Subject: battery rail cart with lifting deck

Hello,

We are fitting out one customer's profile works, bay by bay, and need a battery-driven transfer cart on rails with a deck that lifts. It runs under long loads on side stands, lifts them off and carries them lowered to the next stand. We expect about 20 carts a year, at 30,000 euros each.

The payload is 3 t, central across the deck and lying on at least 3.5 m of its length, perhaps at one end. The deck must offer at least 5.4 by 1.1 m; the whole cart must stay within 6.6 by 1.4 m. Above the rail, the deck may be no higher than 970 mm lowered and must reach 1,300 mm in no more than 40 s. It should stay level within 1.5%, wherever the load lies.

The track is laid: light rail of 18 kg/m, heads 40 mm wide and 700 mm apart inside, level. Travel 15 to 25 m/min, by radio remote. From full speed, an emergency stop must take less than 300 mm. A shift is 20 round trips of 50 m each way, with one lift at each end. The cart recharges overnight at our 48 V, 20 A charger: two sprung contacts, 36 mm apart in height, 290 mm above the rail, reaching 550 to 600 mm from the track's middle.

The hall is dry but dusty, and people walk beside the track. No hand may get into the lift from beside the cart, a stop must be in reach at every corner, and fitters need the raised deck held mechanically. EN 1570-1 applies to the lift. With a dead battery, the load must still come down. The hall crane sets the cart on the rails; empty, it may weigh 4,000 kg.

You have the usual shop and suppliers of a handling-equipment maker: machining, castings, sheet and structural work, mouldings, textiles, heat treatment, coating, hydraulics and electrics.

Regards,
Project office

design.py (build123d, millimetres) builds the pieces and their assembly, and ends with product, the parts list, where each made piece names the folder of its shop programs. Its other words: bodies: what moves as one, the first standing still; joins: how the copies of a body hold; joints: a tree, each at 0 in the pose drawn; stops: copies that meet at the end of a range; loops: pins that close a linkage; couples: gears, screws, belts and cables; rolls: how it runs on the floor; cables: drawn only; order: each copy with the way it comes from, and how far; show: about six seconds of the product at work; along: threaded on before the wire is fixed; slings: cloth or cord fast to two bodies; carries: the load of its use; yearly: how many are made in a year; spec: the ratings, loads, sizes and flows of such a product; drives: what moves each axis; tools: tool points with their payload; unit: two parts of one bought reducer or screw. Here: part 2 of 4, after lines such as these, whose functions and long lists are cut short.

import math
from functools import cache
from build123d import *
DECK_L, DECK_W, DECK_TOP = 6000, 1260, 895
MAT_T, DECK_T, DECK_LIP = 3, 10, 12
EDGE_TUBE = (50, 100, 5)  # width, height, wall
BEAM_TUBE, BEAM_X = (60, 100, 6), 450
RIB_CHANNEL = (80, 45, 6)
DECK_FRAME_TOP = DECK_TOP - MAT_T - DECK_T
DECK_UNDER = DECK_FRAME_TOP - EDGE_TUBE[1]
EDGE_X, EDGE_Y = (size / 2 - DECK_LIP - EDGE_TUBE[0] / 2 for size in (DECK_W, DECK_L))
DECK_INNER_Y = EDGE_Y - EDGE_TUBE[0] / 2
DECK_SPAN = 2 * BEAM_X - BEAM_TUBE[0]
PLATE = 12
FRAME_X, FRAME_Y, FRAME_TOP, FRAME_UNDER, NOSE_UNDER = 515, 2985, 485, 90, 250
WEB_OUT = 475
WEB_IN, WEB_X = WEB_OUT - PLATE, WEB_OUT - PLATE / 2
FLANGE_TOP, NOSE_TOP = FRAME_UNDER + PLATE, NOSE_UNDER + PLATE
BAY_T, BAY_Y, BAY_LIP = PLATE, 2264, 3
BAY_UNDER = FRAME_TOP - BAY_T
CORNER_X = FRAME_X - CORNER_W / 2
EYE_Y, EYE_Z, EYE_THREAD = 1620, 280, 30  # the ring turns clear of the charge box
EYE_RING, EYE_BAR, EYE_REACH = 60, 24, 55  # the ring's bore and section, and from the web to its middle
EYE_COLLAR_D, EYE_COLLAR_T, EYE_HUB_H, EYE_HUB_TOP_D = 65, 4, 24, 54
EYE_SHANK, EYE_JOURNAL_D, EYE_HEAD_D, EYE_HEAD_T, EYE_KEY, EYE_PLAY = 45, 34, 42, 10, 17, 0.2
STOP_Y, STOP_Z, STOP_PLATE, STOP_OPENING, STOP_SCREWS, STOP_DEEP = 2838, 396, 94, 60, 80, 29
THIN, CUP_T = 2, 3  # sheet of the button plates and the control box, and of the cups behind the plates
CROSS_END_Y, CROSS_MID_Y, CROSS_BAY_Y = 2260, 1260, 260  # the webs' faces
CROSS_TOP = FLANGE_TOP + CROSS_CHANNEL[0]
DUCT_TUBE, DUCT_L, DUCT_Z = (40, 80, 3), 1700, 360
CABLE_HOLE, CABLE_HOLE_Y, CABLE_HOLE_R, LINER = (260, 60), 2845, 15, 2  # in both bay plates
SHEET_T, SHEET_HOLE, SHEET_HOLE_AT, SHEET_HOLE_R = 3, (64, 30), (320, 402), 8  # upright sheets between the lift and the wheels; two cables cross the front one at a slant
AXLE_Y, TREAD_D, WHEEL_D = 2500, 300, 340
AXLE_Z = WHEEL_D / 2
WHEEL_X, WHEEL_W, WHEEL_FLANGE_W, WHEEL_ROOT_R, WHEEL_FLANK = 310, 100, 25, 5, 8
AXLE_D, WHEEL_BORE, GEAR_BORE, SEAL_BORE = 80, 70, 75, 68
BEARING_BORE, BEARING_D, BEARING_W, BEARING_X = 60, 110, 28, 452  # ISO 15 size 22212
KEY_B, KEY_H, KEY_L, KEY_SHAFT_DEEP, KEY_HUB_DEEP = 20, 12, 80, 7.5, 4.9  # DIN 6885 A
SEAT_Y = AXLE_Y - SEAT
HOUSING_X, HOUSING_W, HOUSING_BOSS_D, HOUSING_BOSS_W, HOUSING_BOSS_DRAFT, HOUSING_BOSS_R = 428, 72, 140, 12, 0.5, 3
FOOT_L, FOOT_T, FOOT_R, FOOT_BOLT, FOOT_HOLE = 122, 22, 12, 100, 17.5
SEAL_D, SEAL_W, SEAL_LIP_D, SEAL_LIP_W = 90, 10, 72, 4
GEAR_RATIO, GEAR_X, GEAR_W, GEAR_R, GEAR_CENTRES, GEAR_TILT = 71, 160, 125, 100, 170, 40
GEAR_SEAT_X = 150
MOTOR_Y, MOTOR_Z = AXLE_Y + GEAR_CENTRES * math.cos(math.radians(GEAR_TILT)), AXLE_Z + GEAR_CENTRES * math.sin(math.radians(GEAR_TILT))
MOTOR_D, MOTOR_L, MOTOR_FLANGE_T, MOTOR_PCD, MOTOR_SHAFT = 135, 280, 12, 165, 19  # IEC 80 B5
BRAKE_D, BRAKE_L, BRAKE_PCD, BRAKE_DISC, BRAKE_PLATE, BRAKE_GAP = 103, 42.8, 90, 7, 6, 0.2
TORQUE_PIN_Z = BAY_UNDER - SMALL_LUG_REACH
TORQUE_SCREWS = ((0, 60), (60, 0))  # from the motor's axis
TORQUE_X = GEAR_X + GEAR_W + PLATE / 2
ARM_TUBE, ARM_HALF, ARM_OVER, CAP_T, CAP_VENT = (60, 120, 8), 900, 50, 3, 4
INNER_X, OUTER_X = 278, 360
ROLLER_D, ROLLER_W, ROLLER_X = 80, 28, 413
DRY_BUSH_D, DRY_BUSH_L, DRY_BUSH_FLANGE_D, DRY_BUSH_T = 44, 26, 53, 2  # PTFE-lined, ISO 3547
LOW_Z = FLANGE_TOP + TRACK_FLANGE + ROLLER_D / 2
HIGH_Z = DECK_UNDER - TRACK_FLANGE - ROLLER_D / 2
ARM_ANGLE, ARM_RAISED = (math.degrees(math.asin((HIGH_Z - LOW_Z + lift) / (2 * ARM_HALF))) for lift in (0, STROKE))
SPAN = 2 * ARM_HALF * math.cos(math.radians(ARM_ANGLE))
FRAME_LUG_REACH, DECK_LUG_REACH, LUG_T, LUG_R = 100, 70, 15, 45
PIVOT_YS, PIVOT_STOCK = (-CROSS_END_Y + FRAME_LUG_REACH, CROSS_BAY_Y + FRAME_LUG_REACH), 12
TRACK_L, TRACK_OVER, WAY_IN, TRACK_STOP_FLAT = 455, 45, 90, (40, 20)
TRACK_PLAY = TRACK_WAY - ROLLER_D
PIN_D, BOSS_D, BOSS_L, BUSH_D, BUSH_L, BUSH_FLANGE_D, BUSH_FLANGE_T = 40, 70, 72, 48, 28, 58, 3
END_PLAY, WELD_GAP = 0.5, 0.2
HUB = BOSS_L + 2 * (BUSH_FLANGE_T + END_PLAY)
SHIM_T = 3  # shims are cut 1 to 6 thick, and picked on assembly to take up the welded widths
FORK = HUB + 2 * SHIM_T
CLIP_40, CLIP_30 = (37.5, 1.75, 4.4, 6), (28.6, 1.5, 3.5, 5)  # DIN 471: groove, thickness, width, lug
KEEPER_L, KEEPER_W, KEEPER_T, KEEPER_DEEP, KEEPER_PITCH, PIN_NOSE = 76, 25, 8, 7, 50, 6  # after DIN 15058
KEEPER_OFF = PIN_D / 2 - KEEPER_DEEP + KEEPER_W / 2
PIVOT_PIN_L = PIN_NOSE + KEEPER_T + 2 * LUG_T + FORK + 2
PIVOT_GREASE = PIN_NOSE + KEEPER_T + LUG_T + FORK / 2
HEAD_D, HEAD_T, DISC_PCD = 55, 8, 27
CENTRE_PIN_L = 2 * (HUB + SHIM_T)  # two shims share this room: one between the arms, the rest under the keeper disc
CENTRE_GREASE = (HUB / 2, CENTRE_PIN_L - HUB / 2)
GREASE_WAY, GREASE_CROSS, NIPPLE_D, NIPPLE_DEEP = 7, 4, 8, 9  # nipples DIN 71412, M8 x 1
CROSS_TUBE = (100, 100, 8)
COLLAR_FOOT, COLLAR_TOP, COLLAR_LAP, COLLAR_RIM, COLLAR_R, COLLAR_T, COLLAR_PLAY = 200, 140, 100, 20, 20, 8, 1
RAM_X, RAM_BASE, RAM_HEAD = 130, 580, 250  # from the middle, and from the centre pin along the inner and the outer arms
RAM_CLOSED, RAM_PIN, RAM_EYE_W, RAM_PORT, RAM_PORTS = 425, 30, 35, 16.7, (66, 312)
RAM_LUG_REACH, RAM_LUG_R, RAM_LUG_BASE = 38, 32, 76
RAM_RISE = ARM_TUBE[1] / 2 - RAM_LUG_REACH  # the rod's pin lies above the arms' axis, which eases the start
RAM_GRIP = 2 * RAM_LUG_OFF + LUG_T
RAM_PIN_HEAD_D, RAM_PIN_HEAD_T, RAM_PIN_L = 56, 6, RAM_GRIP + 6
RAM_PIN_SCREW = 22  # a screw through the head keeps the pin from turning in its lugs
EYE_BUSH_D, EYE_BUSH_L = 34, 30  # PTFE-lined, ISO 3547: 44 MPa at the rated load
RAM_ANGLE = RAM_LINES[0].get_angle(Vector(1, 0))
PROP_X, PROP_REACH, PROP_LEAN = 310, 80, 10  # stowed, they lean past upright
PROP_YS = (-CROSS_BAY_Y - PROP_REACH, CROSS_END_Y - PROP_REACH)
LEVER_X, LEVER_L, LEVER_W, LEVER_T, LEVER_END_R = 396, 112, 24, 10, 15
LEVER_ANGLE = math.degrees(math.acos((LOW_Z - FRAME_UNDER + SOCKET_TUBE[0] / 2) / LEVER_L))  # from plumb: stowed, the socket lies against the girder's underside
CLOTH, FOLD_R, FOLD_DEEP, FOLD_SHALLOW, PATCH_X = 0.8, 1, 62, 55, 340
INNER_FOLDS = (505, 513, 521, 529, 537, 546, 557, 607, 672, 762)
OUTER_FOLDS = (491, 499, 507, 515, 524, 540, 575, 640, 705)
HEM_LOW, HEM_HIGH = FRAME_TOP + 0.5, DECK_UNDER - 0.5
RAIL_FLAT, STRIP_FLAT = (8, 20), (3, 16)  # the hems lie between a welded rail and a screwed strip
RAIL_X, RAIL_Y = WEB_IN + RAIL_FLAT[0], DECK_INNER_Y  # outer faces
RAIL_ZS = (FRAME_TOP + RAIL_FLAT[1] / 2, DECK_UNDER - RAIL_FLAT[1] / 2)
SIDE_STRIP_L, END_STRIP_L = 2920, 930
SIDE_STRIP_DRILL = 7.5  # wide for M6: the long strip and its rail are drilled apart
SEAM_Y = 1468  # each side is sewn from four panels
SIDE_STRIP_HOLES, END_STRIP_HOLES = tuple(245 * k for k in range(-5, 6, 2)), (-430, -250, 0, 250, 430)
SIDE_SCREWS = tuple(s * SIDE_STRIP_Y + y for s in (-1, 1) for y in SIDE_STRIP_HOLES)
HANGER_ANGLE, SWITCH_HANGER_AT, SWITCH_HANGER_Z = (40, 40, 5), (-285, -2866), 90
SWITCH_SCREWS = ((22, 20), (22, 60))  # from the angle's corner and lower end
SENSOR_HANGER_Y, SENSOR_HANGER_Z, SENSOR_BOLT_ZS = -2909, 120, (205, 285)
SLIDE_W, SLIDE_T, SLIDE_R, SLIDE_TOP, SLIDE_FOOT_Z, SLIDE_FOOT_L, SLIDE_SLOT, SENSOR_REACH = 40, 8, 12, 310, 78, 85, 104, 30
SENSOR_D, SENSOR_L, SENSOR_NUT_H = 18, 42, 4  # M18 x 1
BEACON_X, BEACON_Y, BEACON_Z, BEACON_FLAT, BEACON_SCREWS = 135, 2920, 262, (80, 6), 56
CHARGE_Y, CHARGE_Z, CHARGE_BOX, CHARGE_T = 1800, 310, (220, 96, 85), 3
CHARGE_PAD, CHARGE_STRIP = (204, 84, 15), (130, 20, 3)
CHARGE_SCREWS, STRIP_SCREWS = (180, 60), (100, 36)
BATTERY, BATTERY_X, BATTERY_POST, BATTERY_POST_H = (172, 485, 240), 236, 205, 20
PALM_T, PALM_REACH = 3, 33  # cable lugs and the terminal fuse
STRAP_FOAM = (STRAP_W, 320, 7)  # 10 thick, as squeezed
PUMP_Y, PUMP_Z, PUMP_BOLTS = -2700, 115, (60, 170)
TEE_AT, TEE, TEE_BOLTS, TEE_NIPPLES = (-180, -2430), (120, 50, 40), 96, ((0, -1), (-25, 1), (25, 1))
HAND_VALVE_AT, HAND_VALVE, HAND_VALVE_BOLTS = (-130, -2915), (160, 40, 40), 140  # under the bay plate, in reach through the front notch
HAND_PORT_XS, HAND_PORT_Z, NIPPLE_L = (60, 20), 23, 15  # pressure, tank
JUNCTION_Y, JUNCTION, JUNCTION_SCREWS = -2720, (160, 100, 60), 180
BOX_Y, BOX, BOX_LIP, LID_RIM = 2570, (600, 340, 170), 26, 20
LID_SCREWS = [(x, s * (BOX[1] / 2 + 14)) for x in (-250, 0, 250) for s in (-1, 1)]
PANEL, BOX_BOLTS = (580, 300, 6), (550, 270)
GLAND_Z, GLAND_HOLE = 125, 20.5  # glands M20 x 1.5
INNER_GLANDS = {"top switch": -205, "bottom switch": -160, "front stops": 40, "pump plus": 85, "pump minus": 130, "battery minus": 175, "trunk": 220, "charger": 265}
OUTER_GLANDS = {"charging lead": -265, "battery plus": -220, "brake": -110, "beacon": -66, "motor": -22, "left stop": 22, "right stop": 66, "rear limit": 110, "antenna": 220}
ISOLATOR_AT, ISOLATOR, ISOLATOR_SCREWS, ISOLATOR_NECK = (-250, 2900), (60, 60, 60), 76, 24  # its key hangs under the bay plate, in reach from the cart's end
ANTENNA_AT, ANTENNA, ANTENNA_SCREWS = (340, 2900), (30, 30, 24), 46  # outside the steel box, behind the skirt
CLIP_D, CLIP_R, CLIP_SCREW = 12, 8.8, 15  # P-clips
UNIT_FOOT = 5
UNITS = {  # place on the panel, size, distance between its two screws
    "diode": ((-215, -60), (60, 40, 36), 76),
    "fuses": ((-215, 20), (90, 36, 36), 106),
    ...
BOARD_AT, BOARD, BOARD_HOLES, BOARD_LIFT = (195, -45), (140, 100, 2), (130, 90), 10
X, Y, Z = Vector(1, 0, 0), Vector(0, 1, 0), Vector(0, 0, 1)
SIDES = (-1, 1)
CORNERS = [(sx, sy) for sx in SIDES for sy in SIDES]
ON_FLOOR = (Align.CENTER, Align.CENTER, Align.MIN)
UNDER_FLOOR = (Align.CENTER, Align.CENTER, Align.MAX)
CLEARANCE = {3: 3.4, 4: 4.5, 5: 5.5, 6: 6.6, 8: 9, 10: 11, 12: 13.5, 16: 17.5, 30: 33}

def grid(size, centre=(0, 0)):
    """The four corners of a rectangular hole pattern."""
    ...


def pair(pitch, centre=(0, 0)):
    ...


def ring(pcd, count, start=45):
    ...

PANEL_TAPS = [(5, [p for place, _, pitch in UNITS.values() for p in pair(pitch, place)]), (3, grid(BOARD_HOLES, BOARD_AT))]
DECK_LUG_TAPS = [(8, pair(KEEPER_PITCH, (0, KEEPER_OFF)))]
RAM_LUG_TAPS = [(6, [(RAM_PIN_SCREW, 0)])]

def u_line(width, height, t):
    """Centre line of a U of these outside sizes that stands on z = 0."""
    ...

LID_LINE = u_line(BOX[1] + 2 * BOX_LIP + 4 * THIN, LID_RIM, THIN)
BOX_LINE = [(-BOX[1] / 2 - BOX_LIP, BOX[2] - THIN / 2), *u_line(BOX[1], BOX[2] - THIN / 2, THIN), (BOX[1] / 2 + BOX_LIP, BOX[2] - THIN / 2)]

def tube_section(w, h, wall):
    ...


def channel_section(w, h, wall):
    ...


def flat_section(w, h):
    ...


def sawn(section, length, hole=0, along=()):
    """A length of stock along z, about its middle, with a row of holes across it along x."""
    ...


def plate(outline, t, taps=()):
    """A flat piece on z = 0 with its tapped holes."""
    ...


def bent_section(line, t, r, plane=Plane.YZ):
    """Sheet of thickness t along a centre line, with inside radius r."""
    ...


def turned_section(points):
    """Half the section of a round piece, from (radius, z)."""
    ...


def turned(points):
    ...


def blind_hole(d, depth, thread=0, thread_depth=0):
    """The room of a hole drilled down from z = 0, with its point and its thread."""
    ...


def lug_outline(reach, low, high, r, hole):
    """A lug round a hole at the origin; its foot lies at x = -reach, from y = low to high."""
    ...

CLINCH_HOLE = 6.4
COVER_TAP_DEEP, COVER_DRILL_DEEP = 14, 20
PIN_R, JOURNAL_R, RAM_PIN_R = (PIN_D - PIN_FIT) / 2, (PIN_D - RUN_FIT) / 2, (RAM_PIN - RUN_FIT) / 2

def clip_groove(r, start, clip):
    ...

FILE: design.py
def make_cross_tube_collar():
    """The tube's middle is at the origin. The hole bears on the tube's top, and the foot laps the arm below."""
    w, h, wall = CROSS_TUBE
    half = [(COLLAR_FOOT / 2, -h / 2 - COLLAR_LAP), (COLLAR_FOOT / 2, -h / 2), (COLLAR_TOP / 2, h / 2 + COLLAR_RIM)]
    with BuildSketch() as outline:
        Polygon(*half, *[(-x, y) for x, y in half[::-1]], align=None)
        fillet(outline.vertices(), COLLAR_R)
        with Locations((0, -COLLAR_PLAY / 2)):
            RectangleRounded(w + COLLAR_PLAY, h + COLLAR_PLAY, 1.5 * wall, mode=Mode.SUBTRACT)
    return plate(outline.sketch, COLLAR_T)


def make_cylinder_lug():
    return plate(lug_outline(RAM_LUG_REACH, -RAM_LUG_BASE / 2, RAM_LUG_BASE / 2, RAM_LUG_R, RAM_PIN), LUG_T, RAM_LUG_TAPS)


def make_cylinder_pin():
    head = RAM_PIN_HEAD_D / 2
    with BuildPart() as pin:
        revolve(turned_section([(0, -RAM_PIN_HEAD_T), (head - 1, -RAM_PIN_HEAD_T), (head, 1 - RAM_PIN_HEAD_T), (head, 0), (RAM_PIN_R, 0), *clip_groove(RAM_PIN_R, RAM_GRIP + END_PLAY, CLIP_30),
                                (RAM_PIN_R, RAM_PIN_L - 1), (RAM_PIN_R - 1, RAM_PIN_L), (0, RAM_PIN_L)]), axis=Axis.Z)
        with Locations((RAM_PIN_SCREW, 0)):
            Hole(CLEARANCE[6] / 2)
    return pin.part


def make_pivot_pin():
    """The keeper's end is at z = 0, and its slot faces +x."""
    with BuildPart() as pin:
        Cylinder(PIN_R, PIVOT_PIN_L, align=ON_FLOOR)
        chamfer(pin.edges().filter_by(GeomType.CIRCLE), 1)
        with Locations((PIN_D / 2 - KEEPER_DEEP, 0, PIN_NOSE + KEEPER_T / 2)):
            Box(KEEPER_W, PIN_D, KEEPER_T + END_PLAY, align=(Align.MIN, Align.CENTER, Align.CENTER), mode=Mode.SUBTRACT)
        with Locations(Rotation(180, 0, 0)):
            add(blind_hole(GREASE_WAY, PIVOT_GREASE + 4, NIPPLE_D, NIPPLE_DEEP), mode=Mode.SUBTRACT)
        with Locations(Location((0, 0, PIVOT_GREASE), (0, 90, 0))):
            Hole(GREASE_CROSS / 2)
    return pin.part


def make_keeper():
    with BuildSketch() as outline:
        RectangleRounded(KEEPER_L, KEEPER_W, 4)
        with Locations(*pair(KEEPER_PITCH)):
            Circle(CLEARANCE[8] / 2, mode=Mode.SUBTRACT)
    return plate(outline.sketch, KEEPER_T)


def make_centre_pin():
    head = HEAD_D / 2
    with BuildPart() as pin:
        revolve(turned_section([(0, -HEAD_T), (head - 1, -HEAD_T), (head, 1 - HEAD_T), (head, 0), (PIN_R, 0), (PIN_R, CENTRE_PIN_L - 1), (PIN_R - 1, CENTRE_PIN_L), (0, CENTRE_PIN_L)]), axis=Axis.Z)
        with Locations(Location((0, 0, -HEAD_T), (180, 0, 0))):
            add(blind_hole(GREASE_WAY, HEAD_T + HUB / 2 + 4, NIPPLE_D, NIPPLE_DEEP), mode=Mode.SUBTRACT)
        with Locations((0, 0, CENTRE_PIN_L)):
            add(blind_hole(GREASE_WAY, HUB / 2 + 4), mode=Mode.SUBTRACT)
            with Locations(*pair(DISC_PCD)):
                add(blind_hole(5, COVER_DRILL_DEEP, 6, COVER_TAP_DEEP), mode=Mode.SUBTRACT)
        with Locations(*[Location((0, 0, z), (0, 90, 0)) for z in CENTRE_GREASE]):
            Hole(GREASE_CROSS / 2)
    return pin.part


def make_keeper_disc():
    with BuildSketch() as outline:
        Circle(HEAD_D / 2)
    return plate(outline.sketch, KEEPER_T, [(CLEARANCE[6], pair(DISC_PCD)), (NIPPLE_D, [(0, 0)])])


# ---------------------------------------------------------------- deck and skirt


def make_deck_plate():
    return plate(flat_section(DECK_W, DECK_L), DECK_T)


def make_deck_mat():
    return plate(flat_section(DECK_W, DECK_L), MAT_T)


def mitred_tube(half):
    w = EDGE_TUBE[0] / 2
    with BuildPart() as tube:
        extrude(tube_section(*EDGE_TUBE), amount=half + w, both=True)
        with BuildSketch(Plane.XZ):
            Polygon((-2 * w, 2 * w - half), (2 * w, -2 * w - half), (2 * w, half + 2 * w), (-2 * w, half - 2 * w), align=None)
        extrude(amount=EDGE_TUBE[1], both=True, mode=Mode.INTERSECT)
    return tube.part


def make_deck_side_tube():
    return mitred_tube(EDGE_Y)


def make_deck_end_tube():
    return mitred_tube(EDGE_X)


def make_deck_beam():
    return sawn(tube_section(*BEAM_TUBE), 2 * DECK_INNER_Y)


def make_pivot_beam():
    return sawn(tube_section(*BEAM_TUBE), DECK_SPAN)


def make_deck_rib():
    return sawn(channel_section(*RIB_CHANNEL), DECK_SPAN)


def make_deck_lug():
    top, beam = DECK_FRAME_TOP - HIGH_Z, DECK_UNDER - HIGH_Z
    with BuildSketch() as outline:
        with BuildLine():
            Polyline((LUG_R, 0), (LUG_R, top), (10 - DECK_LUG_REACH, top), (-DECK_LUG_REACH, top - 10), (-DECK_LUG_REACH, beam), (-LUG_R, 0))
            ThreePointArc((-LUG_R, 0), (0, -LUG_R), (LUG_R, 0))
        make_face()
        Circle(PIN_D / 2, mode=Mode.SUBTRACT)
    return plate(outline.sketch, LUG_T, DECK_LUG_TAPS)


def folds(deep):
    """Each fold from the lower hem up: its centre (outward, z), its sense (1 turns inward), and the headings into and out of it."""
    r = FOLD_R + CLOTH / 2
    centres = [(r, INNER_FOLDS[0])] + [p for outer, inner in zip(OUTER_FOLDS, INNER_FOLDS[1:]) for p in ((deep - r, outer), (r, inner))]
    senses = [1 if k % 2 else -1 for k in range(len(centres))]
    legs = [math.atan2(b[1] - a[1], b[0] - a[0]) + sense * math.asin(2 * r / math.dist(a, b)) for a, b, sense in zip(centres, centres[1:], senses)]
    return list(zip(centres, senses, [math.pi / 2, *legs], [*legs, math.pi / 2]))


def fold_point(centre, sense, heading, left=0):
    """Where the cloth, `left` off its middle, passes a fold on this heading."""
    reach = sense * (FOLD_R + CLOTH / 2) - left
    return centre[0] + reach * math.sin(heading), centre[1] - reach * math.cos(heading)


def skirt_panel(start, end, deep, holes, mitred):
    """Pleated cloth along x, its folds standing out along +y."""
    with BuildPart() as panel:
        with BuildSketch(Plane.YZ.offset(start)):
            with BuildLine():
                for left in (CLOTH / 2, -CLOTH / 2):
                    last = (-left, HEM_LOW)
                    for centre, sense, enter, leave in folds(deep):
                        arc = [fold_point(centre, sense, heading, left) for heading in (enter, (enter + leave) / 2, leave)]
                        Line(last, arc[0])
                        ThreePointArc(*arc)
                        last = arc[2]
                    Line(last, (-left, HEM_HIGH))
                for z in (HEM_LOW, HEM_HIGH):
                    Line((-CLOTH / 2, z), (CLOTH / 2, z))
            make_face()
        extrude(amount=end - start + mitred * (deep + 5), dir=X)
        if mitred:
            split(bisect_by=Plane((end, 0, 0), z_dir=(-1, 1, 0)))
        with Locations(*[Location((x, 0, z), (90, 0, 0)) for x in holes for z in RAIL_ZS]):
            Cylinder(CLEARANCE[6] / 2, 2 * CLOTH, mode=Mode.SUBTRACT)
    return panel.part


SKIRT_SIDE = (SEAM_Y, RAIL_Y + CLOTH / 2, FOLD_DEEP, [y for y in SIDE_SCREWS if y > SEAM_Y], True)
SKIRT_MIDDLE = (-SEAM_Y / 2, SEAM_Y / 2, FOLD_DEEP, [y - SEAM_Y / 2 for y in SIDE_SCREWS if 0 < y < SEAM_Y], False)
SKIRT_CORNER = (PATCH_X, RAIL_X + CLOTH / 2, FOLD_DEEP, [x for x in END_STRIP_HOLES if x > PATCH_X], True)
SKIRT_END = (-PATCH_X, PATCH_X, FOLD_SHALLOW, [x for x in END_STRIP_HOLES if abs(x) < PATCH_X], False)


def mirrored(piece):
    with BuildPart() as other:
        mirror(piece, about=Plane.YZ)
    return other.part


def make_skirt_side_right():
    return skirt_panel(*SKIRT_SIDE)


def make_skirt_side_left():
    return mirrored(skirt_panel(*SKIRT_SIDE))


def make_skirt_middle():
    return skirt_panel(*SKIRT_MIDDLE)


def make_skirt_corner_right():
    return skirt_panel(*SKIRT_CORNER)


def make_skirt_corner_left():
    return mirrored(skirt_panel(*SKIRT_CORNER))


def make_skirt_end():
    return skirt_panel(*SKIRT_END)


def make_side_strip():
    return sawn(flat_section(*STRIP_FLAT), SIDE_STRIP_L, SIDE_STRIP_DRILL, SIDE_STRIP_HOLES)


def make_end_strip():
    return sawn(flat_section(*STRIP_FLAT), END_STRIP_L, CLEARANCE[6], END_STRIP_HOLES)


# ---------------------------------------------------------------- control box


def make_control_box():
    # The corner seams are welded shut after folding; they are drawn as folded
    length, width, height = BOX
    with BuildPart() as box:
        extrude(bent_section(BOX_LINE, THIN, THIN), amount=length / 2 - 2 * THIN, both=True)
        extrude(bent_section(u_line(length, height, THIN), THIN, THIN, Plane.XZ), amount=width / 2 - 2 * THIN, both=True)
        with GridLocations(*BOX_BOLTS, 2, 2):
            Hole(CLEARANCE[8] / 2)
        with Locations(*[(x, y, height) for x, y in LID_SCREWS]):
            Hole(CLINCH_HOLE / 2, THIN)
        for side, glands in zip(SIDES, (INNER_GLANDS, OUTER_GLANDS)):
            with Locations(*[Location((x, side * width / 2, GLAND_Z), (90, 0, 0)) for x in glands.values()]):
                Cylinder(GLAND_HOLE / 2, 2 * THIN, mode=Mode.SUBTRACT)
    return box.part


def make_box_lid():
    with BuildPart() as lid:
        extrude(bent_section(LID_LINE, THIN, THIN), amount=BOX[0] / 2, both=True)
        with Locations(*LID_SCREWS):
            Hole(CLEARANCE[5] / 2)
    return lid.part


def make_mounting_panel():
    with BuildSketch() as outline:
        RectangleRounded(PANEL[0], PANEL[1], 5)
        with GridLocations(*BOX_BOLTS, 2, 2):
            Circle(CLEARANCE[8] / 2, mode=Mode.SUBTRACT)
    return plate(outline.sketch, PANEL[2], PANEL_TAPS)


def make_relay_board():
    return plate(flat_section(BOARD[0], BOARD[1]), BOARD[2], [(3.2, grid(BOARD_HOLES))])


# ---------------------------------------------------------------- standard parts

HEX = {8: (13, 5.3, 6.8), 10: (16, 6.4, 8.4), 12: (18, 7.5, 10.8), 16: (24, 10, 14.8), 30: (46, 18.7, 25.6)}  # across flats, head, nut
WASHER = {8: (8.4, 16, 1.6), 16: (17, 30, 3)}
SOCKET = {3: (5.5, 2.5), 5: (8.5, 4), 6: (10, 5), 8: (13, 6)}  # head, key
BUTTON = {5: (9.5, 2.75, 3), 6: (10.5, 3.3, 4)}  # head, its height, key


def hexagon(across_flats):
    with BuildSketch() as outline:
        RegularPolygon(across_flats / 2, 6, major_radius=False)
    return outline.sketch


def shank(d, length):
    return [(0, -length), (d / 2 - 0.1 * d, -length), (d / 2, 0.1 * d - length)]


@cache
def make_hex_bolt(d, length):
    with BuildPart() as bolt:
        revolve(turned_section([*shank(d, length), (d / 2, 0), (0, 0)]), axis=Axis.Z)
        extrude(hexagon(HEX[d][0]), amount=HEX[d][1])
    return bolt.part


def headed_screw(outline, key, top, deep):
    with BuildPart() as screw:
        revolve(turned_section([*outline, (0, top)]), axis=Axis.Z)
        extrude(Pos(0, 0, top) * hexagon(key), amount=-deep, mode=Mode.SUBTRACT)
    return screw.part


@cache
def make_cap_screw(d, length):
    head, key = SOCKET[d]
    return headed_screw([*shank(d, length), (d / 2, 0), (head / 2, 0), (head / 2, 0.9 * d), (head / 2 - 0.1 * d, d)], key, d, d / 2)


@cache
def make_button_screw(d, length):
    head, high, key = BUTTON[d]
    return headed_screw([*shank(d, length), (d / 2, 0), (head / 2, 0), (head / 2, 0.15 * high), (0.42 * head, 0.6 * high), (0.25 * head, high)], key, high, 0.6 * high)


@cache
def make_countersunk_screw(d, length):
    return headed_screw([*shank(d, length), (d / 2, -0.62 * d), (1.12 * d, 0)], {4: 2.5, 6: 4}[d], 0, 0.4 * d)


@cache
def make_nut(d, across_flats=None, height=None):
    with BuildPart() as nut:
        extrude(hexagon(across_flats or HEX[d][0]), amount=height or HEX[d][2])
        Hole(d / 2)
    return nut.part


@cache
def make_nylon_insert_nut(d):
    with BuildPart() as nut:
        extrude(hexagon(HEX[d][0]), amount=HEX[d][2])
        Cylinder(0.7 * d, HEX[d][2] + 0.3 * d, align=ON_FLOOR)
        Hole(d / 2)
    return nut.part


def make_ring(bore, outside, height):
    return turned([(bore / 2, 0), (outside / 2, 0), (outside / 2, height), (bore / 2, height)])


def make_clinch_nut():
    return turned([(2.5, -0.9), (CLINCH_HOLE / 2, -0.9), (CLINCH_HOLE / 2, 0), (4.35, 0), (4.35, 2), (2.5, 2)])


def make_standoff():
    with BuildPart() as standoff:
        extrude(hexagon(5.5), amount=BOARD_LIFT)
        Cylinder(1.5, 5, align=UNDER_FLOOR)
        with Locations((0, 0, BOARD_LIFT)):
            Hole(1.5, 7)
    return standoff.part


def make_circlip(groove, t, width, lug):
    r = groove / 2
    with BuildSketch() as outline:
        with Locations((0, 0.2 * width)):
            Circle(r + 0.8 * width)
        with Locations((0, -0.6 * r)):
            Rectangle(2.6 * lug, r, align=(Align.CENTER, Align.MAX))
        Circle(r + lug, mode=Mode.INTERSECT)
        Circle(r, mode=Mode.SUBTRACT)
        Rectangle(0.9 * lug, 2 * r, align=(Align.CENTER, Align.MAX), mode=Mode.SUBTRACT)
        with Locations(*pair(1.75 * lug, (0, -r - 0.4 * lug))):
            Circle(0.2 * lug, mode=Mode.SUBTRACT)
    return plate(outline.sketch, t)


def make_key(width, height, length):
    with BuildPart() as key:
        with BuildSketch():
            SlotOverall(length, width)
        extrude(amount=height)
    return key.part


def make_grease_nipple():
    with BuildPart() as nipple:
        revolve(turned_section([(0, -5.5), (3.4, -5.5), (4, -4.9), (4, 0), (3, 0), (3, 3), (2.45, 4.4), (2.45, 5.8), (3.25, 6.8), (3.25, 7.9), (1.6, 10.5), (1, 10.5), (1, 10), (0, 10)]), axis=Axis.Z)
        extrude(Rot(0, 0, 30) * hexagon(9), amount=3)
        with Locations((0, 0, 9.6)):
            Sphere(0.9)  # the ball that closes it
        with Locations((0, 0, 3)):
            Cylinder(1.25, 8.5, align=UNDER_FLOOR, mode=Mode.SUBTRACT)
    return nipple.part


def make_eye_bolt():
    """The swivel eye's screw: the nut draws its collar tight on the web, and the ring stays free under its head."""
    neck = EYE_HUB_H - EYE_HEAD_T
    return headed_screw([*shank(EYE_THREAD, EYE_SHANK), (EYE_THREAD / 2, 0), (EYE_COLLAR_D / 2, 0), (EYE_COLLAR_D / 2, EYE_COLLAR_T), (EYE_JOURNAL_D / 2, EYE_COLLAR_T),
                         (EYE_JOURNAL_D / 2, neck), (EYE_HEAD_D / 2, neck), (EYE_HEAD_D / 2, EYE_HUB_H)], EYE_KEY, EYE_HUB_H, EYE_HEAD_T)


def make_eye_ring():
    foot, seat = EYE_COLLAR_T + EYE_PLAY, EYE_HUB_H - EYE_HEAD_T - EYE_PLAY
    with BuildPart() as eye:
        revolve(turned_section([(0, foot), (EYE_COLLAR_D / 2, foot), (EYE_COLLAR_D / 2, seat), (EYE_HUB_TOP_D / 2, EYE_HUB_H), (0, EYE_HUB_H)]), axis=Axis.Z)
        with Locations(Location((0, 0, EYE_REACH), (90, 0, 0))):
            Torus((EYE_RING + EYE_BAR) / 2, EYE_BAR / 2)
        split(bisect_by=Plane.XY.offset(foot))
        Cylinder(EYE_JOURNAL_D / 2 + EYE_PLAY, seat, align=ON_FLOOR, mode=Mode.SUBTRACT)
        with Locations((0, 0, seat)):
            Cylinder(EYE_HEAD_D / 2 + EYE_PLAY, EYE_REACH - seat, align=ON_FLOOR, mode=Mode.SUBTRACT)
    return eye.part


RACE_R = BEARING_D / 2 - 5  # the outer ring's spherical raceway


def make_bearing_inner():
    """Inner ring with its two rows of rollers."""
    r = BEARING_BORE / 2
    with BuildPart() as inner:
        with Locations((0, 0, BEARING_W / 2)):
            Sphere(RACE_R - 0.05)
            Cylinder(RACE_R, BEARING_W - 4, mode=Mode.INTERSECT)
        Cylinder(r + 7, BEARING_W, align=ON_FLOOR)
        Hole(r)
        chamfer([edge for edge in inner.edges().filter_by(GeomType.CIRCLE) if edge.radius < r + 1], 1)
    return inner.part


def make_bearing_outer():
    with BuildPart() as outer:
        Cylinder(BEARING_D / 2, BEARING_W, align=ON_FLOOR)
        chamfer(outer.edges().filter_by(GeomType.CIRCLE), 1)
        with Locations((0, 0, BEARING_W / 2)):
            Sphere(RACE_R, mode=Mode.SUBTRACT)
    return outer.part


def make_shaft_seal():
    r, out = SEAL_BORE / 2, SEAL_D / 2
    return turned([(r + 2, 0), (out - 0.7, 0), (out, 1), (out, SEAL_W), (out - 3, SEAL_W), (out - 3, 3), (r + 3, 3), (r + 3.6, 9), (r + 2, 9.5), (r, 7), (r + 2, 3)])


def make_bearing_nut():
    with BuildPart() as nut:  # KM12
        revolve(turned_section([(30, 0), (36.5, 0), (40, 2), (40, 11), (30, 11)]), axis=Axis.Z)
        with PolarLocations(40, 4):
            Box(6, 7, 22, mode=Mode.SUBTRACT)
    return nut.part


def make_dry_bush():
    """The flange lies on z = 0."""
    r, out, end = PIN_D / 2, DRY_BUSH_D / 2, DRY_BUSH_T - DRY_BUSH_L
    return turned([(r, end), (out - 0.4, end), (out, end + 1), (out, 0), (DRY_BUSH_FLANGE_D / 2, 0), (DRY_BUSH_FLANGE_D / 2, DRY_BUSH_T), (r + 1, DRY_BUSH_T), (r, DRY_BUSH_T - 1)])


def make_eye_bush():
    with BuildPart() as bush:
        Cylinder(EYE_BUSH_D / 2, EYE_BUSH_L, align=ON_FLOOR)
        chamfer(bush.edges().filter_by(GeomType.CIRCLE), 1, math.tan(math.radians(20)), reference=bush.faces().filter_by(GeomType.CYLINDER)[0])
        Hole(RAM_PIN / 2)
        chamfer([edge for edge in bush.edges().filter_by(GeomType.CIRCLE) if edge.radius < RAM_PIN / 2 + 0.1], 0.4)
        with Locations((0, -EYE_BUSH_D / 2, 0)):
            Box(0.37, EYE_BUSH_D, 3 * EYE_BUSH_L, mode=Mode.SUBTRACT)  # the strip's joint, which lies across the load
    return bush.part


def liner(w, h, r, deep, lip):
    """Lines an opening from z = 0 down, with a lip on its edge."""
    with BuildPart() as trim:
        with BuildSketch():
            RectangleRounded(w, h, r)
        extrude(amount=-deep)
        with BuildSketch():
            RectangleRounded(w + 2 * lip, h + 2 * lip, r + lip)
        extrude(amount=LINER)
        with BuildSketch():
            RectangleRounded(w - 2 * LINER, h - 2 * LINER, max(r - LINER, 1))
        extrude(amount=deep, both=True, mode=Mode.SUBTRACT)
    return trim.part


def make_duct_bush():
    w, h, wall = DUCT_TUBE
    return liner(w - 2 * wall, h - 2 * wall, 0.5 * wall, 15, wall)


def make_edge_trim():
    return liner(*CABLE_HOLE, CABLE_HOLE_R, BAY_T, 6)


def make_sheet_trim():
    return liner(*SHEET_HOLE, SHEET_HOLE_R, SHEET_T, 4)


CLIP_LEGS = 2.2


def make_p_clip():
    """The cable runs along y, and the screw stands at +x."""
    with BuildPart() as clip:
        with BuildSketch(Plane.XZ):
            Rectangle(CLIP_SCREW + 7.5, CLIP_LEGS, align=Align.MIN)
            with Locations((0, CLIP_R)):
                Circle(CLIP_R)
                Circle(CLIP_D / 2, mode=Mode.SUBTRACT)
        extrude(amount=7.5, both=True)
        with Locations((CLIP_SCREW, 0)):
            Hole(3.2)
    return clip.part


def make_gland():
    with BuildPart() as gland:
        revolve(turned_section([(0, -9), (10, -9), (10, 0), (11.5, 0), (11.5, 21), (8, 27), (0, 27)]), axis=Axis.Z)
        for z, high in ((0, 6), (9, 11)):
            extrude(Pos(0, 0, z) * hexagon(25), amount=high)
        Hole(6.5)
    return gland.part


# ---------------------------------------------------------------- bought units
# Drive, hydraulics, battery and controls have the outlines of catalogue units

GEAR_ROOM = (42, 83)
GEAR_TORQUE_HOLES = [tuple(Vector(y, z).rotate(Axis.Z, -GEAR_TILT) + X * GEAR_CENTRES)[:2] for y, z in TORQUE_SCREWS]
GEAR_MOTOR_HOLES = [(GEAR_CENTRES + x, y) for x, y in ring(MOTOR_PCD, 4)]
SMALL_KEY = (6, 6, 18)


def make_gearbox_case():
    with BuildPart() as case:
        with BuildSketch():
            with Locations((GEAR_CENTRES / 2, 0)):
                SlotCenterToCenter(GEAR_CENTRES, 2 * GEAR_R)
        extrude(amount=GEAR_W)
        fillet(case.edges().group_by(Axis.Z)[-1], 8)
        with BuildSketch(Plane.XY.offset(GEAR_ROOM[0])):
            with Locations((GEAR_CENTRES / 2, 0)):
                SlotCenterToCenter(GEAR_CENTRES, 2 * GEAR_R - 18)
        extrude(amount=GEAR_ROOM[1] - GEAR_ROOM[0], mode=Mode.SUBTRACT)
        Hole(50.05)
        with Locations((GEAR_CENTRES, 0)):
            Hole(20.05, 100)
        with Locations(*GEAR_MOTOR_HOLES):
            Hole(10 / 2, 22)
        with Locations(*[(x, y, GEAR_W) for x, y in GEAR_TORQUE_HOLES]):
            Hole(12 / 2, 24)
    return case.part


def make_gearbox_output():
    low, high, bore = GEAR_SEAT_X - GEAR_X, WHEEL_X - GEAR_X - END_PLAY, GEAR_BORE / 2
    with BuildPart() as output:
        revolve(turned_section([(bore, low), (50, low), (50, GEAR_ROOM[0] + 0.2), (89, GEAR_ROOM[0] + 0.2), (89, GEAR_ROOM[1] - 0.2), (50, GEAR_ROOM[1] - 0.2), (50, high), (bore, high)]), axis=Axis.Z)
        Box(bore + KEY_HUB_DEEP, KEY_B, 4 * GEAR_W, align=(Align.MIN, Align.CENTER, Align.CENTER), mode=Mode.SUBTRACT)
    return output.part


def make_gearbox_input():
    bore = MOTOR_SHAFT / 2
    with BuildPart() as train:
        revolve(turned_section([(bore, 1), (20, 1), (20, GEAR_ROOM[0] + 0.2), (80, GEAR_ROOM[0] + 0.2), (80, GEAR_ROOM[1] - 0.2), (20, GEAR_ROOM[1] - 0.2), (20, 99.8), (0, 99.8), (0, 45), (bore, 45)]), axis=Axis.Z)
        Box(bore + 2.8, SMALL_KEY[0], 45, align=(Align.MIN, Align.CENTER, Align.MIN), mode=Mode.SUBTRACT)
    return train.part


def make_motor_stator():
    r = MOTOR_D / 2
    with BuildPart() as stator:
        revolve(turned_section([(12.55, 0), (GEAR_R, 0), (GEAR_R, MOTOR_FLANGE_T), (r, MOTOR_FLANGE_T), (r, 40), (r - 2, 40), (r - 2, 210), (r, 210), (r, MOTOR_L), (12.55, MOTOR_L),
                                (12.55, MOTOR_L - 25), (46, MOTOR_L - 25), (46, 25), (12.55, 25)]), axis=Axis.Z)
        with Locations((r + 10, 0, 160)):
            Box(40, 70, 80)  # terminal box
        with Locations(*ring(MOTOR_PCD, 4)):
            Hole(CLEARANCE[10] / 2, MOTOR_FLANGE_T)
        with Locations(*[(x, y, MOTOR_L) for x, y in ring(BRAKE_PCD, 3, 90)]):
            Hole(5 / 2, 16)
    return stator.part


MOTOR_KEY_ZS = (-20, MOTOR_L + 10)


def make_motor_rotor():
    r = (MOTOR_SHAFT - 0.02) / 2
    with BuildPart() as rotor:
        revolve(turned_section([(0, -40), (r, -40), (r, 0), (12.5, 0), (12.5, 25.2), (45, 25.2), (45, 195), (28, 200), (28, MOTOR_L - 25.2), (12.5, MOTOR_L - 25.2), (12.5, MOTOR_L), (r, MOTOR_L),
                                (r, MOTOR_L + 24), (0, MOTOR_L + 24)]), axis=Axis.Z)
        with BuildSketch(Plane.YZ.offset(MOTOR_SHAFT / 2 - 3.5)):
            with Locations(*[(0, z) for z in MOTOR_KEY_ZS]):
                SlotOverall(SMALL_KEY[2], SMALL_KEY[0], rotation=90)
        extrude(amount=SMALL_KEY[1], mode=Mode.SUBTRACT)
    return rotor.part


def make_brake_body():
    low = BRAKE_DISC + BRAKE_PLATE + BRAKE_GAP
    with BuildPart() as body:
        revolve(turned_section([(15.5, low), (BRAKE_D / 2, low), (BRAKE_D / 2, BRAKE_L - 1), (BRAKE_D / 2 - 1, BRAKE_L), (15.5, BRAKE_L)]), axis=Axis.Z)
        with Locations(Plane((0, 0, 28), z_dir=X.rotate(Axis.Z, 30)).offset(BRAKE_D / 2 - 2)):
            Cylinder(5, 70, align=ON_FLOOR)  # hand release, towards the rear notch; drawn fixed
        with Locations(*ring(BRAKE_PCD, 3, 90)):
            Cylinder(4.5, low + 1, align=ON_FLOOR)
            Hole(2.65)
    return body.part


def make_brake_plate():
    r, top = BRAKE_D / 2 - 0.5, BRAKE_DISC + BRAKE_PLATE
    with BuildPart() as armature:
        revolve(turned_section([(15.5, BRAKE_DISC), (r, BRAKE_DISC), (r, top), (15.5, top)]), axis=Axis.Z)
        with Locations(*ring(BRAKE_PCD, 3, 90)):
            Hole(4.7, 20)
    return armature.part


def make_brake_rotor():
    bore = MOTOR_SHAFT / 2
    with BuildPart() as rotor:
        revolve(turned_section([(bore, 0), (40, 0), (40, BRAKE_DISC), (15, BRAKE_DISC), (15, 20), (bore, 20)]), axis=Axis.Z)
        Box(bore + 2.8, SMALL_KEY[0], 20, align=(Align.MIN, Align.CENTER, Align.MIN), mode=Mode.SUBTRACT)
    return rotor.part


RAM_TUBE, RAM_BORE, RAM_ROD, RAM_NECK, RAM_PORT_Z = 82, 70, 40, 34, 51
ALONG_X = (0, 90, 0)


def ram_eye(x, way):
    with BuildPart() as eye:
        with Locations(Location((x, 0, 0), (90, 0, 0))):
            Cylinder(RAM_PIN, RAM_EYE_W)
        with Locations((x + way * RAM_NECK / 2, 0, 0)):
            Box(RAM_NECK, RAM_EYE_W, 1.6 * RAM_PIN)
        with Locations(Location((x, 0, 0), (90, 0, 0))):
            Hole(EYE_BUSH_D / 2)
    return eye.part

def make_cylinder_barrel():
    front, floor = RAM_CLOSED - RAM_NECK - 12, RAM_NECK + 28
    with BuildPart() as barrel:
        with Locations(Location((RAM_NECK, 0, 0), ALONG_X)):
            Cylinder(RAM_TUBE / 2, front - RAM_NECK, align=ON_FLOOR)
        chamfer(barrel.edges().filter_by(GeomType.CIRCLE), 2)
        with Locations(*[(x, 0, RAM_PORT_Z) for x in RAM_PORTS]):
            Cylinder(RAM_PORT / 2 + 4, RAM_PORT_Z, align=UNDER_FLOOR)
            Hole(RAM_PORT / 2, 12)
            Hole(3, RAM_PORT_Z / 2)
        with Locations(Location((floor, 0, 0), ALONG_X)):
            Cylinder(RAM_BORE / 2, RAM_PORTS[1] - floor, align=ON_FLOOR, mode=Mode.SUBTRACT)
            Cylinder(RAM_ROD / 2 + 0.05, front, align=ON_FLOOR, mode=Mode.SUBTRACT)
        add(ram_eye(0, 1))
    return barrel.part


def make_cylinder_rod():
    tail = RAM_NECK + 28
    with BuildPart() as rod:
        with Locations(Location((tail, 0, 0), ALONG_X)):
            Cylinder(RAM_BORE / 2 - 0.05, 50, align=ON_FLOOR)
            Cylinder(RAM_ROD / 2, RAM_CLOSED - RAM_NECK - tail, align=ON_FLOOR)
        add(ram_eye(RAM_CLOSED, -1))
    return rod.part


VALVE_Z, VALVE_REACH = 34, 30
LINK_LOOP = 140  # the hose between a scissor's cylinders loops this far up the barrels, free to shorten under pressure


def make_burst_valve(tee):
    """Hose-burst valve with a banjo: a tee where the oil goes on to the next cylinder, else an elbow with a bleed screw."""
    with BuildPart() as valve:
        Cylinder(RAM_PORT / 2, 10, align=UNDER_FLOOR)
        extrude(hexagon(22), amount=VALVE_Z + 16)
        with Locations(*[Location((0, 0, VALVE_Z), (90 * s, 0, 0)) for s in SIDES[:1 + tee]]):
            Cylinder(9, VALVE_REACH, align=ON_FLOOR)
        if not tee:
            extrude(hexagon(8), amount=VALVE_Z + 24)
    return valve.part


def make_breather():
    with BuildPart() as breather:
        revolve(turned_section([(0, -8), (RAM_PORT / 2, -8), (RAM_PORT / 2, 0), (9, 0), (9, 7), (6, 11), (0, 11)]), axis=Axis.Z)
        extrude(hexagon(22), amount=5)
    return breather.part


PUMP_BLOCK, PUMP_MOTOR, PUMP_TANK, PUMP_FOOT, PUMP_FLANGE_T = 130, (125, 220), (330, 200), 8, 10
PUMP_MOTOR_FACE, PUMP_TANK_FACE = (Plane((s * PUMP_BLOCK / 2, 0, PUMP_Z), x_dir=Y, z_dir=X).location for s in (1, -1))
PUMP_MOTOR_SCREWS, PUMP_TANK_SCREWS = ([face * Pos(x, y) for x, y in grid((pitch, pitch))] for face, pitch in ((PUMP_MOTOR_FACE, 108), (PUMP_TANK_FACE, 148)))
HAND_LINE_PORTS = [Plane((-35, -PUMP_BLOCK / 2, PUMP_Z), z_dir=-Y), Plane((-110, -PUMP_TANK[1] / 2, PUMP_Z - 55), z_dir=-Y)]  # G 1/4: behind the check valve, and under the oil's level


def make_pump_manifold():
    """Foot, gear pump and the block with check, relief, flow control and lowering valves."""
    with BuildPart() as manifold:
        Box(PUMP_BOLTS[0] + 40, PUMP_BOLTS[1] + 40, PUMP_FOOT, align=ON_FLOOR)
        Box(PUMP_BLOCK, PUMP_BLOCK, PUMP_Z + PUMP_BLOCK / 2, align=ON_FLOOR)
        with Locations((0, -20, PUMP_Z + PUMP_BLOCK / 2)):
            Cylinder(19, 55, align=ON_FLOOR)  # solenoid
            Cylinder(8, 70, align=ON_FLOOR)
        extrude(Pos(0, 30, PUMP_Z + PUMP_BLOCK / 2) * hexagon(22), amount=35)  # relief valve
        extrude(Plane.XZ.offset(-PUMP_BLOCK / 2) * Pos(0, PUMP_Z) * hexagon(22), amount=-25)  # G 3/8 outlet
        extrude(HAND_LINE_PORTS[0] * hexagon(17), amount=NIPPLE_L)
        with Locations(PUMP_TANK_FACE):
            Box(170, 170, PUMP_FLANGE_T, align=ON_FLOOR)
        with GridLocations(*PUMP_BOLTS, 2, 2):
            Hole(CLEARANCE[10] / 2, PUMP_FOOT)
        with Locations(*PUMP_TANK_SCREWS):
            Hole(CLEARANCE[6] / 2, PUMP_FLANGE_T)
        with Locations(*PUMP_MOTOR_SCREWS):
            Hole(6 / 2, 14)
    return manifold.part


def make_pump_motor():
    d, length = PUMP_MOTOR
    with BuildPart() as motor:
        with Locations(PUMP_MOTOR_FACE):
            Cylinder(d / 2, length, align=ON_FLOOR)
            Box(PUMP_BLOCK, PUMP_BLOCK, PUMP_FLANGE_T, align=ON_FLOOR)
        fillet(motor.edges().sort_by(Axis.X)[-1], 12)
        with Locations(*PUMP_MOTOR_SCREWS):
            Hole(CLEARANCE[6] / 2, PUMP_FLANGE_T)
        with Locations(*[(x, 0, PUMP_Z) for x in (190, 230)]):
            Cylinder(6, d / 2 + 22, align=ON_FLOOR)  # terminal studs
    return motor.part


def make_oil_tank():
    length, size = PUMP_TANK
    with BuildPart() as tank:
        with Locations((-(PUMP_BLOCK + length) / 2, 0, PUMP_Z)):
            Box(length, size, size)
        fillet(tank.edges(), 20)
        with Locations((-130, 0, PUMP_Z)):
            Cylinder(24, size / 2 + 25, align=ON_FLOOR)  # filler and breather
        extrude(HAND_LINE_PORTS[1] * hexagon(17), amount=NIPPLE_L)
        with Locations(*PUMP_TANK_SCREWS):
            Hole(6 / 2, 14)
    return tank.part


def make_tee_block():
    length, width, height = TEE
    with BuildPart() as block:
        Box(length, width, height, align=ON_FLOOR)
        for x, way in TEE_NIPPLES:
            extrude(Plane((x, way * width / 2, height / 2), z_dir=Y * way) * hexagon(22), amount=25)
        with Locations(*pair(TEE_BOLTS)):
            Hole(CLEARANCE[8] / 2)
    return block.part


def make_hand_valve():
    """Hangs from z = 0: a knob that lowers the deck, and two couplers for a hand pump that raises it."""
    length, width, height = HAND_VALVE
    with BuildPart() as valve:
        Box(length, width, height, align=UNDER_FLOOR)
        for x in HAND_PORT_XS:
            extrude(Plane((x, width / 2, -HAND_PORT_Z), z_dir=Y) * hexagon(17), amount=NIPPLE_L)
        with Locations((-40, 0, -height), (-5, 0, -height)):
            Cylinder(12, 45, align=UNDER_FLOOR)
        with Locations((38, 0, -height)):
            Cylinder(6, 30, align=UNDER_FLOOR)
        with Locations((38, 0, -height - 30)):
            Cylinder(18, 15, align=UNDER_FLOOR)
        with Locations(*pair(HAND_VALVE_BOLTS)):
            Hole(CLEARANCE[8] / 2)
    return valve.part


def make_battery():
    with BuildPart() as battery:
        Box(*BATTERY, align=ON_FLOOR)
        fillet(battery.edges().filter_by(Axis.Z), 8)
        with Locations(*[(0, s * BATTERY_POST, BATTERY[2]) for s in SIDES]):
            Cylinder(10, BATTERY_POST_H, align=ON_FLOOR)
        with Locations(*[(0, s * BATTERY_POST, BATTERY[2] + BATTERY_POST_H) for s in SIDES]):
            Hole(8 / 2, 14)
    return battery.part


def make_strap_foam():
    return plate(flat_section(*STRAP_FOAM[:2]), STRAP_FOAM[2])


def palm(length, width):
    """What a terminal's bolt clamps; it points along +x."""
    with BuildSketch() as outline:
        with Locations((length / 2, 0)):
            SlotCenterToCenter(length, width)
        Circle(8.4 / 2, mode=Mode.SUBTRACT)
    return outline.sketch


def make_cable_lug():
    with BuildPart() as lug:
        extrude(palm(12, 16), amount=PALM_T)
        with Locations(Location((14, 0, 5.5), ALONG_X)):
            Cylinder(5, PALM_REACH - 14, align=ON_FLOOR)
    return lug.part


FUSE_H = 36


def make_main_fuse():
    with BuildPart() as fuse:
        extrude(palm(PALM_REACH, 24), amount=PALM_T)
        with Locations((PALM_REACH, 0, 0)):
            Box(21, 21, FUSE_H - 14, align=ON_FLOOR)
            Cylinder(4, FUSE_H, align=ON_FLOOR)
    return fuse.part


def footed_unit(size, pitch, studs=()):
    """A case on a foot with two screw holes, and its terminal studs."""
    with BuildPart() as unit:
        Box(*size, align=ON_FLOOR)
        fillet(unit.edges().filter_by(Axis.Z), 4)
        Box(pitch + 14, min(size[1], 40) - 8, UNIT_FOOT, align=ON_FLOOR)
        with Locations(*pair(pitch)):
            Hole(CLEARANCE[5] / 2, UNIT_FOOT)
        if studs:
            with Locations(*[(x, 0, size[2]) for x in studs]):
                Cylinder(4, STUD_H, align=ON_FLOOR)
    return unit.part


STUD_H = 14
STUDS = {"isolator": (-16, 16), "diode": (-20, 0, 20), "fuses": (-33, -11, 11, 33), "main contactor": (-16, 16), "pump contactor": (-16, 16), "controller": (-66, -33, 0, 33, 66), "converter": (-40, -14, 14, 40), "receiver": (-30, 0, 30),
         "safety relay": (-40, -24, -8, 8, 24, 40)}


def make_unit(name):
    return footed_unit(*UNITS[name][1:], STUDS[name])


ISOLATOR_NECK_L = BAY_T + 6


def make_isolator():
    with BuildPart() as isolator:
        add(footed_unit(ISOLATOR, ISOLATOR_SCREWS, STUDS["isolator"]))
        Cylinder(ISOLATOR_NECK / 2, ISOLATOR_NECK_L, align=UNDER_FLOOR)
        Cylinder(7, ISOLATOR_NECK_L, align=UNDER_FLOOR, mode=Mode.SUBTRACT)
    return isolator.part


def make_isolator_key():
    # A bayonet inside the isolator holds the key; its shank is drawn plain
    with BuildPart() as key:
        with Locations((0, 0, -ISOLATOR_NECK_L - 4)):
            Box(60, 14, 22, align=UNDER_FLOOR)
        fillet(key.edges().filter_by(Axis.Y), 6)
        Cylinder(6.95, ISOLATOR_NECK_L + 4, align=UNDER_FLOOR)
    return key.part


def make_antenna():
    with BuildPart() as antenna:
        add(footed_unit(ANTENNA, ANTENNA_SCREWS))
        Cylinder(5, 185, align=ON_FLOOR)
        fillet(antenna.edges().sort_by(Axis.Z)[-1], 4)
    return antenna.part


def make_junction_box():
    return footed_unit(JUNCTION, JUNCTION_SCREWS)


STOP_PANEL = 2  # the panel for which the nut is drawn


def make_stop_body():
    return turned([(0, -13), (11, -13), (11, 0), (14.75, 0), (14.75, 10), (13.75, 11), (9.2, 11), (9.2, 5), (0, 5)])


def make_stop_head():
    with BuildPart() as head:
        with Locations((0, 0, 20)):
            Cylinder(20, 19, align=ON_FLOOR)
        fillet(head.edges().group_by(Axis.Z)[-1], 9.5)
        with Locations((0, 0, 10.2)):
            Cylinder(9, 12, align=ON_FLOOR)
    return head.part


def make_stop_nut():
    with BuildPart() as nut:
        with Locations((0, 0, -STOP_PANEL - 3)):
            Cylinder(14.5, 6)
            with PolarLocations(14.5, 12):
                Cylinder(1.45, 6, mode=Mode.SUBTRACT)
            Hole(11)
    return nut.part


def make_stop_contacts():
    """Two contact blocks side by side, with their sunk terminal screws."""
    with BuildPart() as contacts:
        with Locations((0, 0, -13)):
            Box(29.5, 29.5, 6, align=UNDER_FLOOR)
        fillet(contacts.edges().filter_by(Axis.Z), 2)
        with Locations(*[(x, y, -19) for x, y in pair(10)]):
            Box(9.7, 38, 28, align=UNDER_FLOOR)
        with Locations(*[(x, y, -39) for x, y in grid((10, 38))]):
            Box(4.5, 12, 4.5, mode=Mode.SUBTRACT)
        with Locations(*[(x, y, -47) for x, y in grid((10, 28))]):
            Cylinder(3.25, 6, mode=Mode.SUBTRACT)
            with Locations((0, 0, 1)):
                Cylinder(2.75, 2.4, align=ON_FLOOR)
                Box(5.5, 1, 1.6, mode=Mode.SUBTRACT)
    return contacts.part


def make_limit_switch():
    """The mounting face is z = 0, the head points to -y."""
    with BuildPart() as switch:
        with Locations((0, 40, 0)):
            Box(30, 64, 28, align=ON_FLOOR)
        fillet(switch.edges().filter_by(Axis.Z), 3)
        with Locations((0, -3, 3)):
            Box(22, 22, 24, align=ON_FLOOR)
            Cylinder(3, 36, align=ON_FLOOR)
        with Locations(Location((0, 72, 14), (-90, 0, 0))):
            Cylinder(8, 16, align=ON_FLOOR)
        with Locations(*[(0, z) for _, z in SWITCH_SCREWS]):
            Hole(CLEARANCE[5] / 2)
    return switch.part


def make_limit_lever():
    with BuildPart() as lever:
        with BuildSketch(Plane.XY.offset(30)):
            with Locations((0, -22)):
                SlotCenterToCenter(38, 14, rotation=90)
        extrude(amount=8)
        with Locations((0, -41, 38)):
            Cylinder(9, 7, align=ON_FLOOR)
        with Locations((0, -3)):
            Hole(3, 40)
    return lever.part


def make_proximity_switch():
    return turned([(0, 0), (7.5, 0), (8, 0.5), (8, 4), (SENSOR_D / 2, 4), (SENSOR_D / 2, SENSOR_L), (0, SENSOR_L)])


def make_beacon_base():
    with BuildPart() as base:
        Box(76, 76, 18, align=ON_FLOOR)
        fillet(base.edges().filter_by(Axis.Z), 10)
        with Locations(*pair(BEACON_SCREWS)):
            Hole(5 / 2, 12)
    return base.part


def make_beacon_lens():
    return turned([(30, 18), (33, 18), (32, 78), (29, 78)])


def make_beacon_sounder():
    return turned([(0, 78), (34, 78), (34, 90), (28, 96), (20, 96), (18, 92), (0, 92)])


def make_charge_pad():
    with BuildPart() as pad:
        Box(*CHARGE_PAD, align=ON_FLOOR)
        with Locations((0, 0, CHARGE_PAD[2])):
            with GridLocations(*CHARGE_SCREWS, 2, 2):
                CounterBoreHole(CLEARANCE[5] / 2, 5, 7)
            with GridLocations(*STRIP_SCREWS, 2, 2):
                Hole(4 / 2, 12)
    return pad.part


def make_charge_strip():
    with BuildPart() as strip:
        Box(*CHARGE_STRIP, align=ON_FLOOR)
        chamfer(strip.edges().group_by(Axis.Z)[-1].filter_by(Axis.Y), 2)
        with Locations(*[(x, y, CHARGE_STRIP[2]) for x, y in pair(STRIP_SCREWS[0])]):
            CounterSinkHole(CLEARANCE[4] / 2, 4.5, CHARGE_STRIP[2], 90)
    return strip.part


# ---------------------------------------------------------------- places


def at(origin, z=Z, x=None):
    """A place with the piece's z, and if it matters its x, along these directions."""
    return Plane(Vector(origin), x_dir=x, z_dir=z).location


def upright(x, t, y=0, z=0, way=1):
    """A plate of thickness t that stands along the rails, centred on x."""
    return at((x - way * t / 2, y, z), X * way, Y * way)


def slant(angle):
    return Vector(0, math.cos(math.radians(angle)), math.sin(math.radians(angle)))


def on(place, points, z=0):
    return [place * Pos(x, y, z) for x, y in points]


INNER_WAY, OUTER_WAY, RAM_WAY, GEAR_WAY = slant(ARM_ANGLE), slant(-ARM_ANGLE), slant(RAM_ANGLE), slant(GEAR_TILT)
OUTER_UP, RAM_UP = slant(90 - ARM_ANGLE), slant(90 + RAM_ANGLE)
CENTRES = [Vector(0, y + SPAN / 2, (LOW_Z + HIGH_Z) / 2) for y in PIVOT_YS]
BASES = [c - INNER_WAY * RAM_BASE for c in CENTRES]
HEADS = [c - OUTER_WAY * RAM_HEAD + OUTER_UP * RAM_RISE for c in CENTRES]
OUTER_TUBES = [p + OUTER_UP * (RAM_LUG_REACH + CROSS_TUBE[0] / 2) for p in HEADS]
FRAMES = [(c, way, x) for c in CENTRES for way, x in ((INNER_WAY, INNER_X), (OUTER_WAY, OUTER_X))]  # inner 1, outer 1, inner 2, outer 2
ARMS = [(c, way, x, sx) for c, way, x in FRAMES for sx in SIDES]
BOSSES = [c + way * s + X * sx * x for c, way, x, sx in ARMS for s in (-ARM_HALF, 0)]
ROLLERS = [at(c + way * ARM_HALF + X * sx * ROLLER_X, X * sx) for c, way, x, sx in ARMS]
TRACKS = [(c + way * ARM_HALF + Vector(sx * WEB_IN, TRACK_OVER - TRACK_L / 2, -math.copysign(TRACK_PLAY / 2, way.Z)), sx) for c, way, x, sx in ARMS]
PIVOTS = [(c - way * ARM_HALF + X * sx * (x - FORK / 2 - LUG_T), -Y if x == INNER_X else Z, sx) for c, way, x, sx in ARMS]  # inboard face of the fork, way to the keeper
PIVOT_PINS = [at(p - X * sx * (KEEPER_T + PIN_NOSE), X * sx, way) for p, way, sx in PIVOTS]
KEEPERS = [at(p + way * KEEPER_OFF, X * -sx, way.cross(X)) for p, way, sx in PIVOTS]
CENTRE_PINS = [at(c + X * sx * (OUTER_X + HUB / 2), X * -sx, Y) for c in CENTRES for sx in SIDES]
SHIMS = [at(p + X * sx * (LUG_T + x), X * sx) for p, way, sx in PIVOTS for x in (0, FORK - SHIM_T)] + [p * Pos(0, 0, z) for z in (HUB - END_PLAY, CENTRE_PIN_L - SHIM_T) for p in CENTRE_PINS]
DISCS = [p * Pos(0, 0, CENTRE_PIN_L) for p in CENTRE_PINS]
RAM_ENDS = [(p, way, sx) for base, head in zip(BASES, HEADS) for p, way in ((base, INNER_WAY), (head, -OUTER_UP)) for sx in SIDES]
RAM_PINS = [at(p + X * sx * (RAM_X - RAM_GRIP / 2), X * sx, way) for p, way, sx in RAM_ENDS]
RAMS = [at(p + X * sx * RAM_X, RAM_UP, RAM_WAY) for p in BASES for sx in SIDES]
FLIP = Rot(180, 0, 0)

CROSS_MEMBERS, STRUT_BEAMS = ([at((0, y, (FLANGE_TOP + CROSS_TOP) / 2), X * -way, Z) for y, way in faces]
                              for faces in (((-CROSS_END_Y, -1), (-CROSS_MID_Y, -1), (CROSS_MID_Y, 1), (CROSS_BAY_Y, -1)), [(y + PROP_REACH, 1) for y in PROP_YS]))
BAYS = [at((0, 0, BAY_UNDER), Z, X * sy) for sy in SIDES]
HOUSINGS = [at((sx * HOUSING_X, sy * AXLE_Y, AXLE_Z), X * sx, Z if sx == sy else Y * -sy) for sx, sy in CORNERS]
COVERS = [p * Pos(0, 0, HOUSING_W) for p in HOUSINGS]
BEARINGS = [p * Pos(0, 0, BEARING_X - HOUSING_X) for p in HOUSINGS]
FOOT_BOLTS = [at(p, way) for sx, sy in CORNERS for p, way in (((sx * CORNER_X, sy * (AXLE_Y + FOOT_BOLT), NOSE_UNDER - FOOT_T), -Z), ((sx * CORNER_X, sy * (SEAT_Y + FOOT_T), AXLE_Z - FOOT_BOLT), Y * sy))]
FOOT_BACKS = [p * Pos(0, 0, -FOOT_T - PLATE) * FLIP for p in FOOT_BOLTS]
GEARBOX = at((GEAR_X, AXLE_Y, AXLE_Z), X, GEAR_WAY)
MOTOR = at((GEAR_X, MOTOR_Y, MOTOR_Z), -X, GEAR_WAY)
ROTOR = at((GEAR_X, MOTOR_Y, MOTOR_Z), -X, Z)
BRAKE = MOTOR * Pos(0, 0, MOTOR_L)
PROPS = [Vector(0, y, LOW_Z) for y in PROP_YS]
PROP_WAY, LEVER_WAY = slant(90 - PROP_LEAN), slant(-90 - LEVER_ANGLE)
LEVERS = [at(p + X * LEVER_X, X, LEVER_WAY) for p in PROPS]
TORQUE_PIN = Vector(TORQUE_X, MOTOR_Y, TORQUE_PIN_Z)
STOPS = [at((sx * WEB_OUT, sy * STOP_Y, STOP_Z), X * sx, Z) for sx, sy in CORNERS]
BUTTONS = [p * Pos(0, 0, -STOP_DEEP) for p in STOPS]
EYES = [at((sx * WEB_OUT, sy * EYE_Y, EYE_Z), X * sx, Z) for sx, sy in CORNERS]
CHARGER = at((WEB_OUT + CHARGE_BOX[2], CHARGE_Y, CHARGE_Z), X, Y)
SWITCH_HANGERS = [Rot(0, 0, turn) * at((*SWITCH_HANGER_AT, SWITCH_HANGER_Z), Z, -Y) for turn in (0, 180)]
LIMITS = [p * at(X * SWITCH_SCREWS[0][0], -Y, X) for p in SWITCH_HANGERS]
SLIDE_BOLTS = [at((0, SENSOR_HANGER_Y - SLIDE_T, z), -Y) for z in SENSOR_BOLT_ZS]
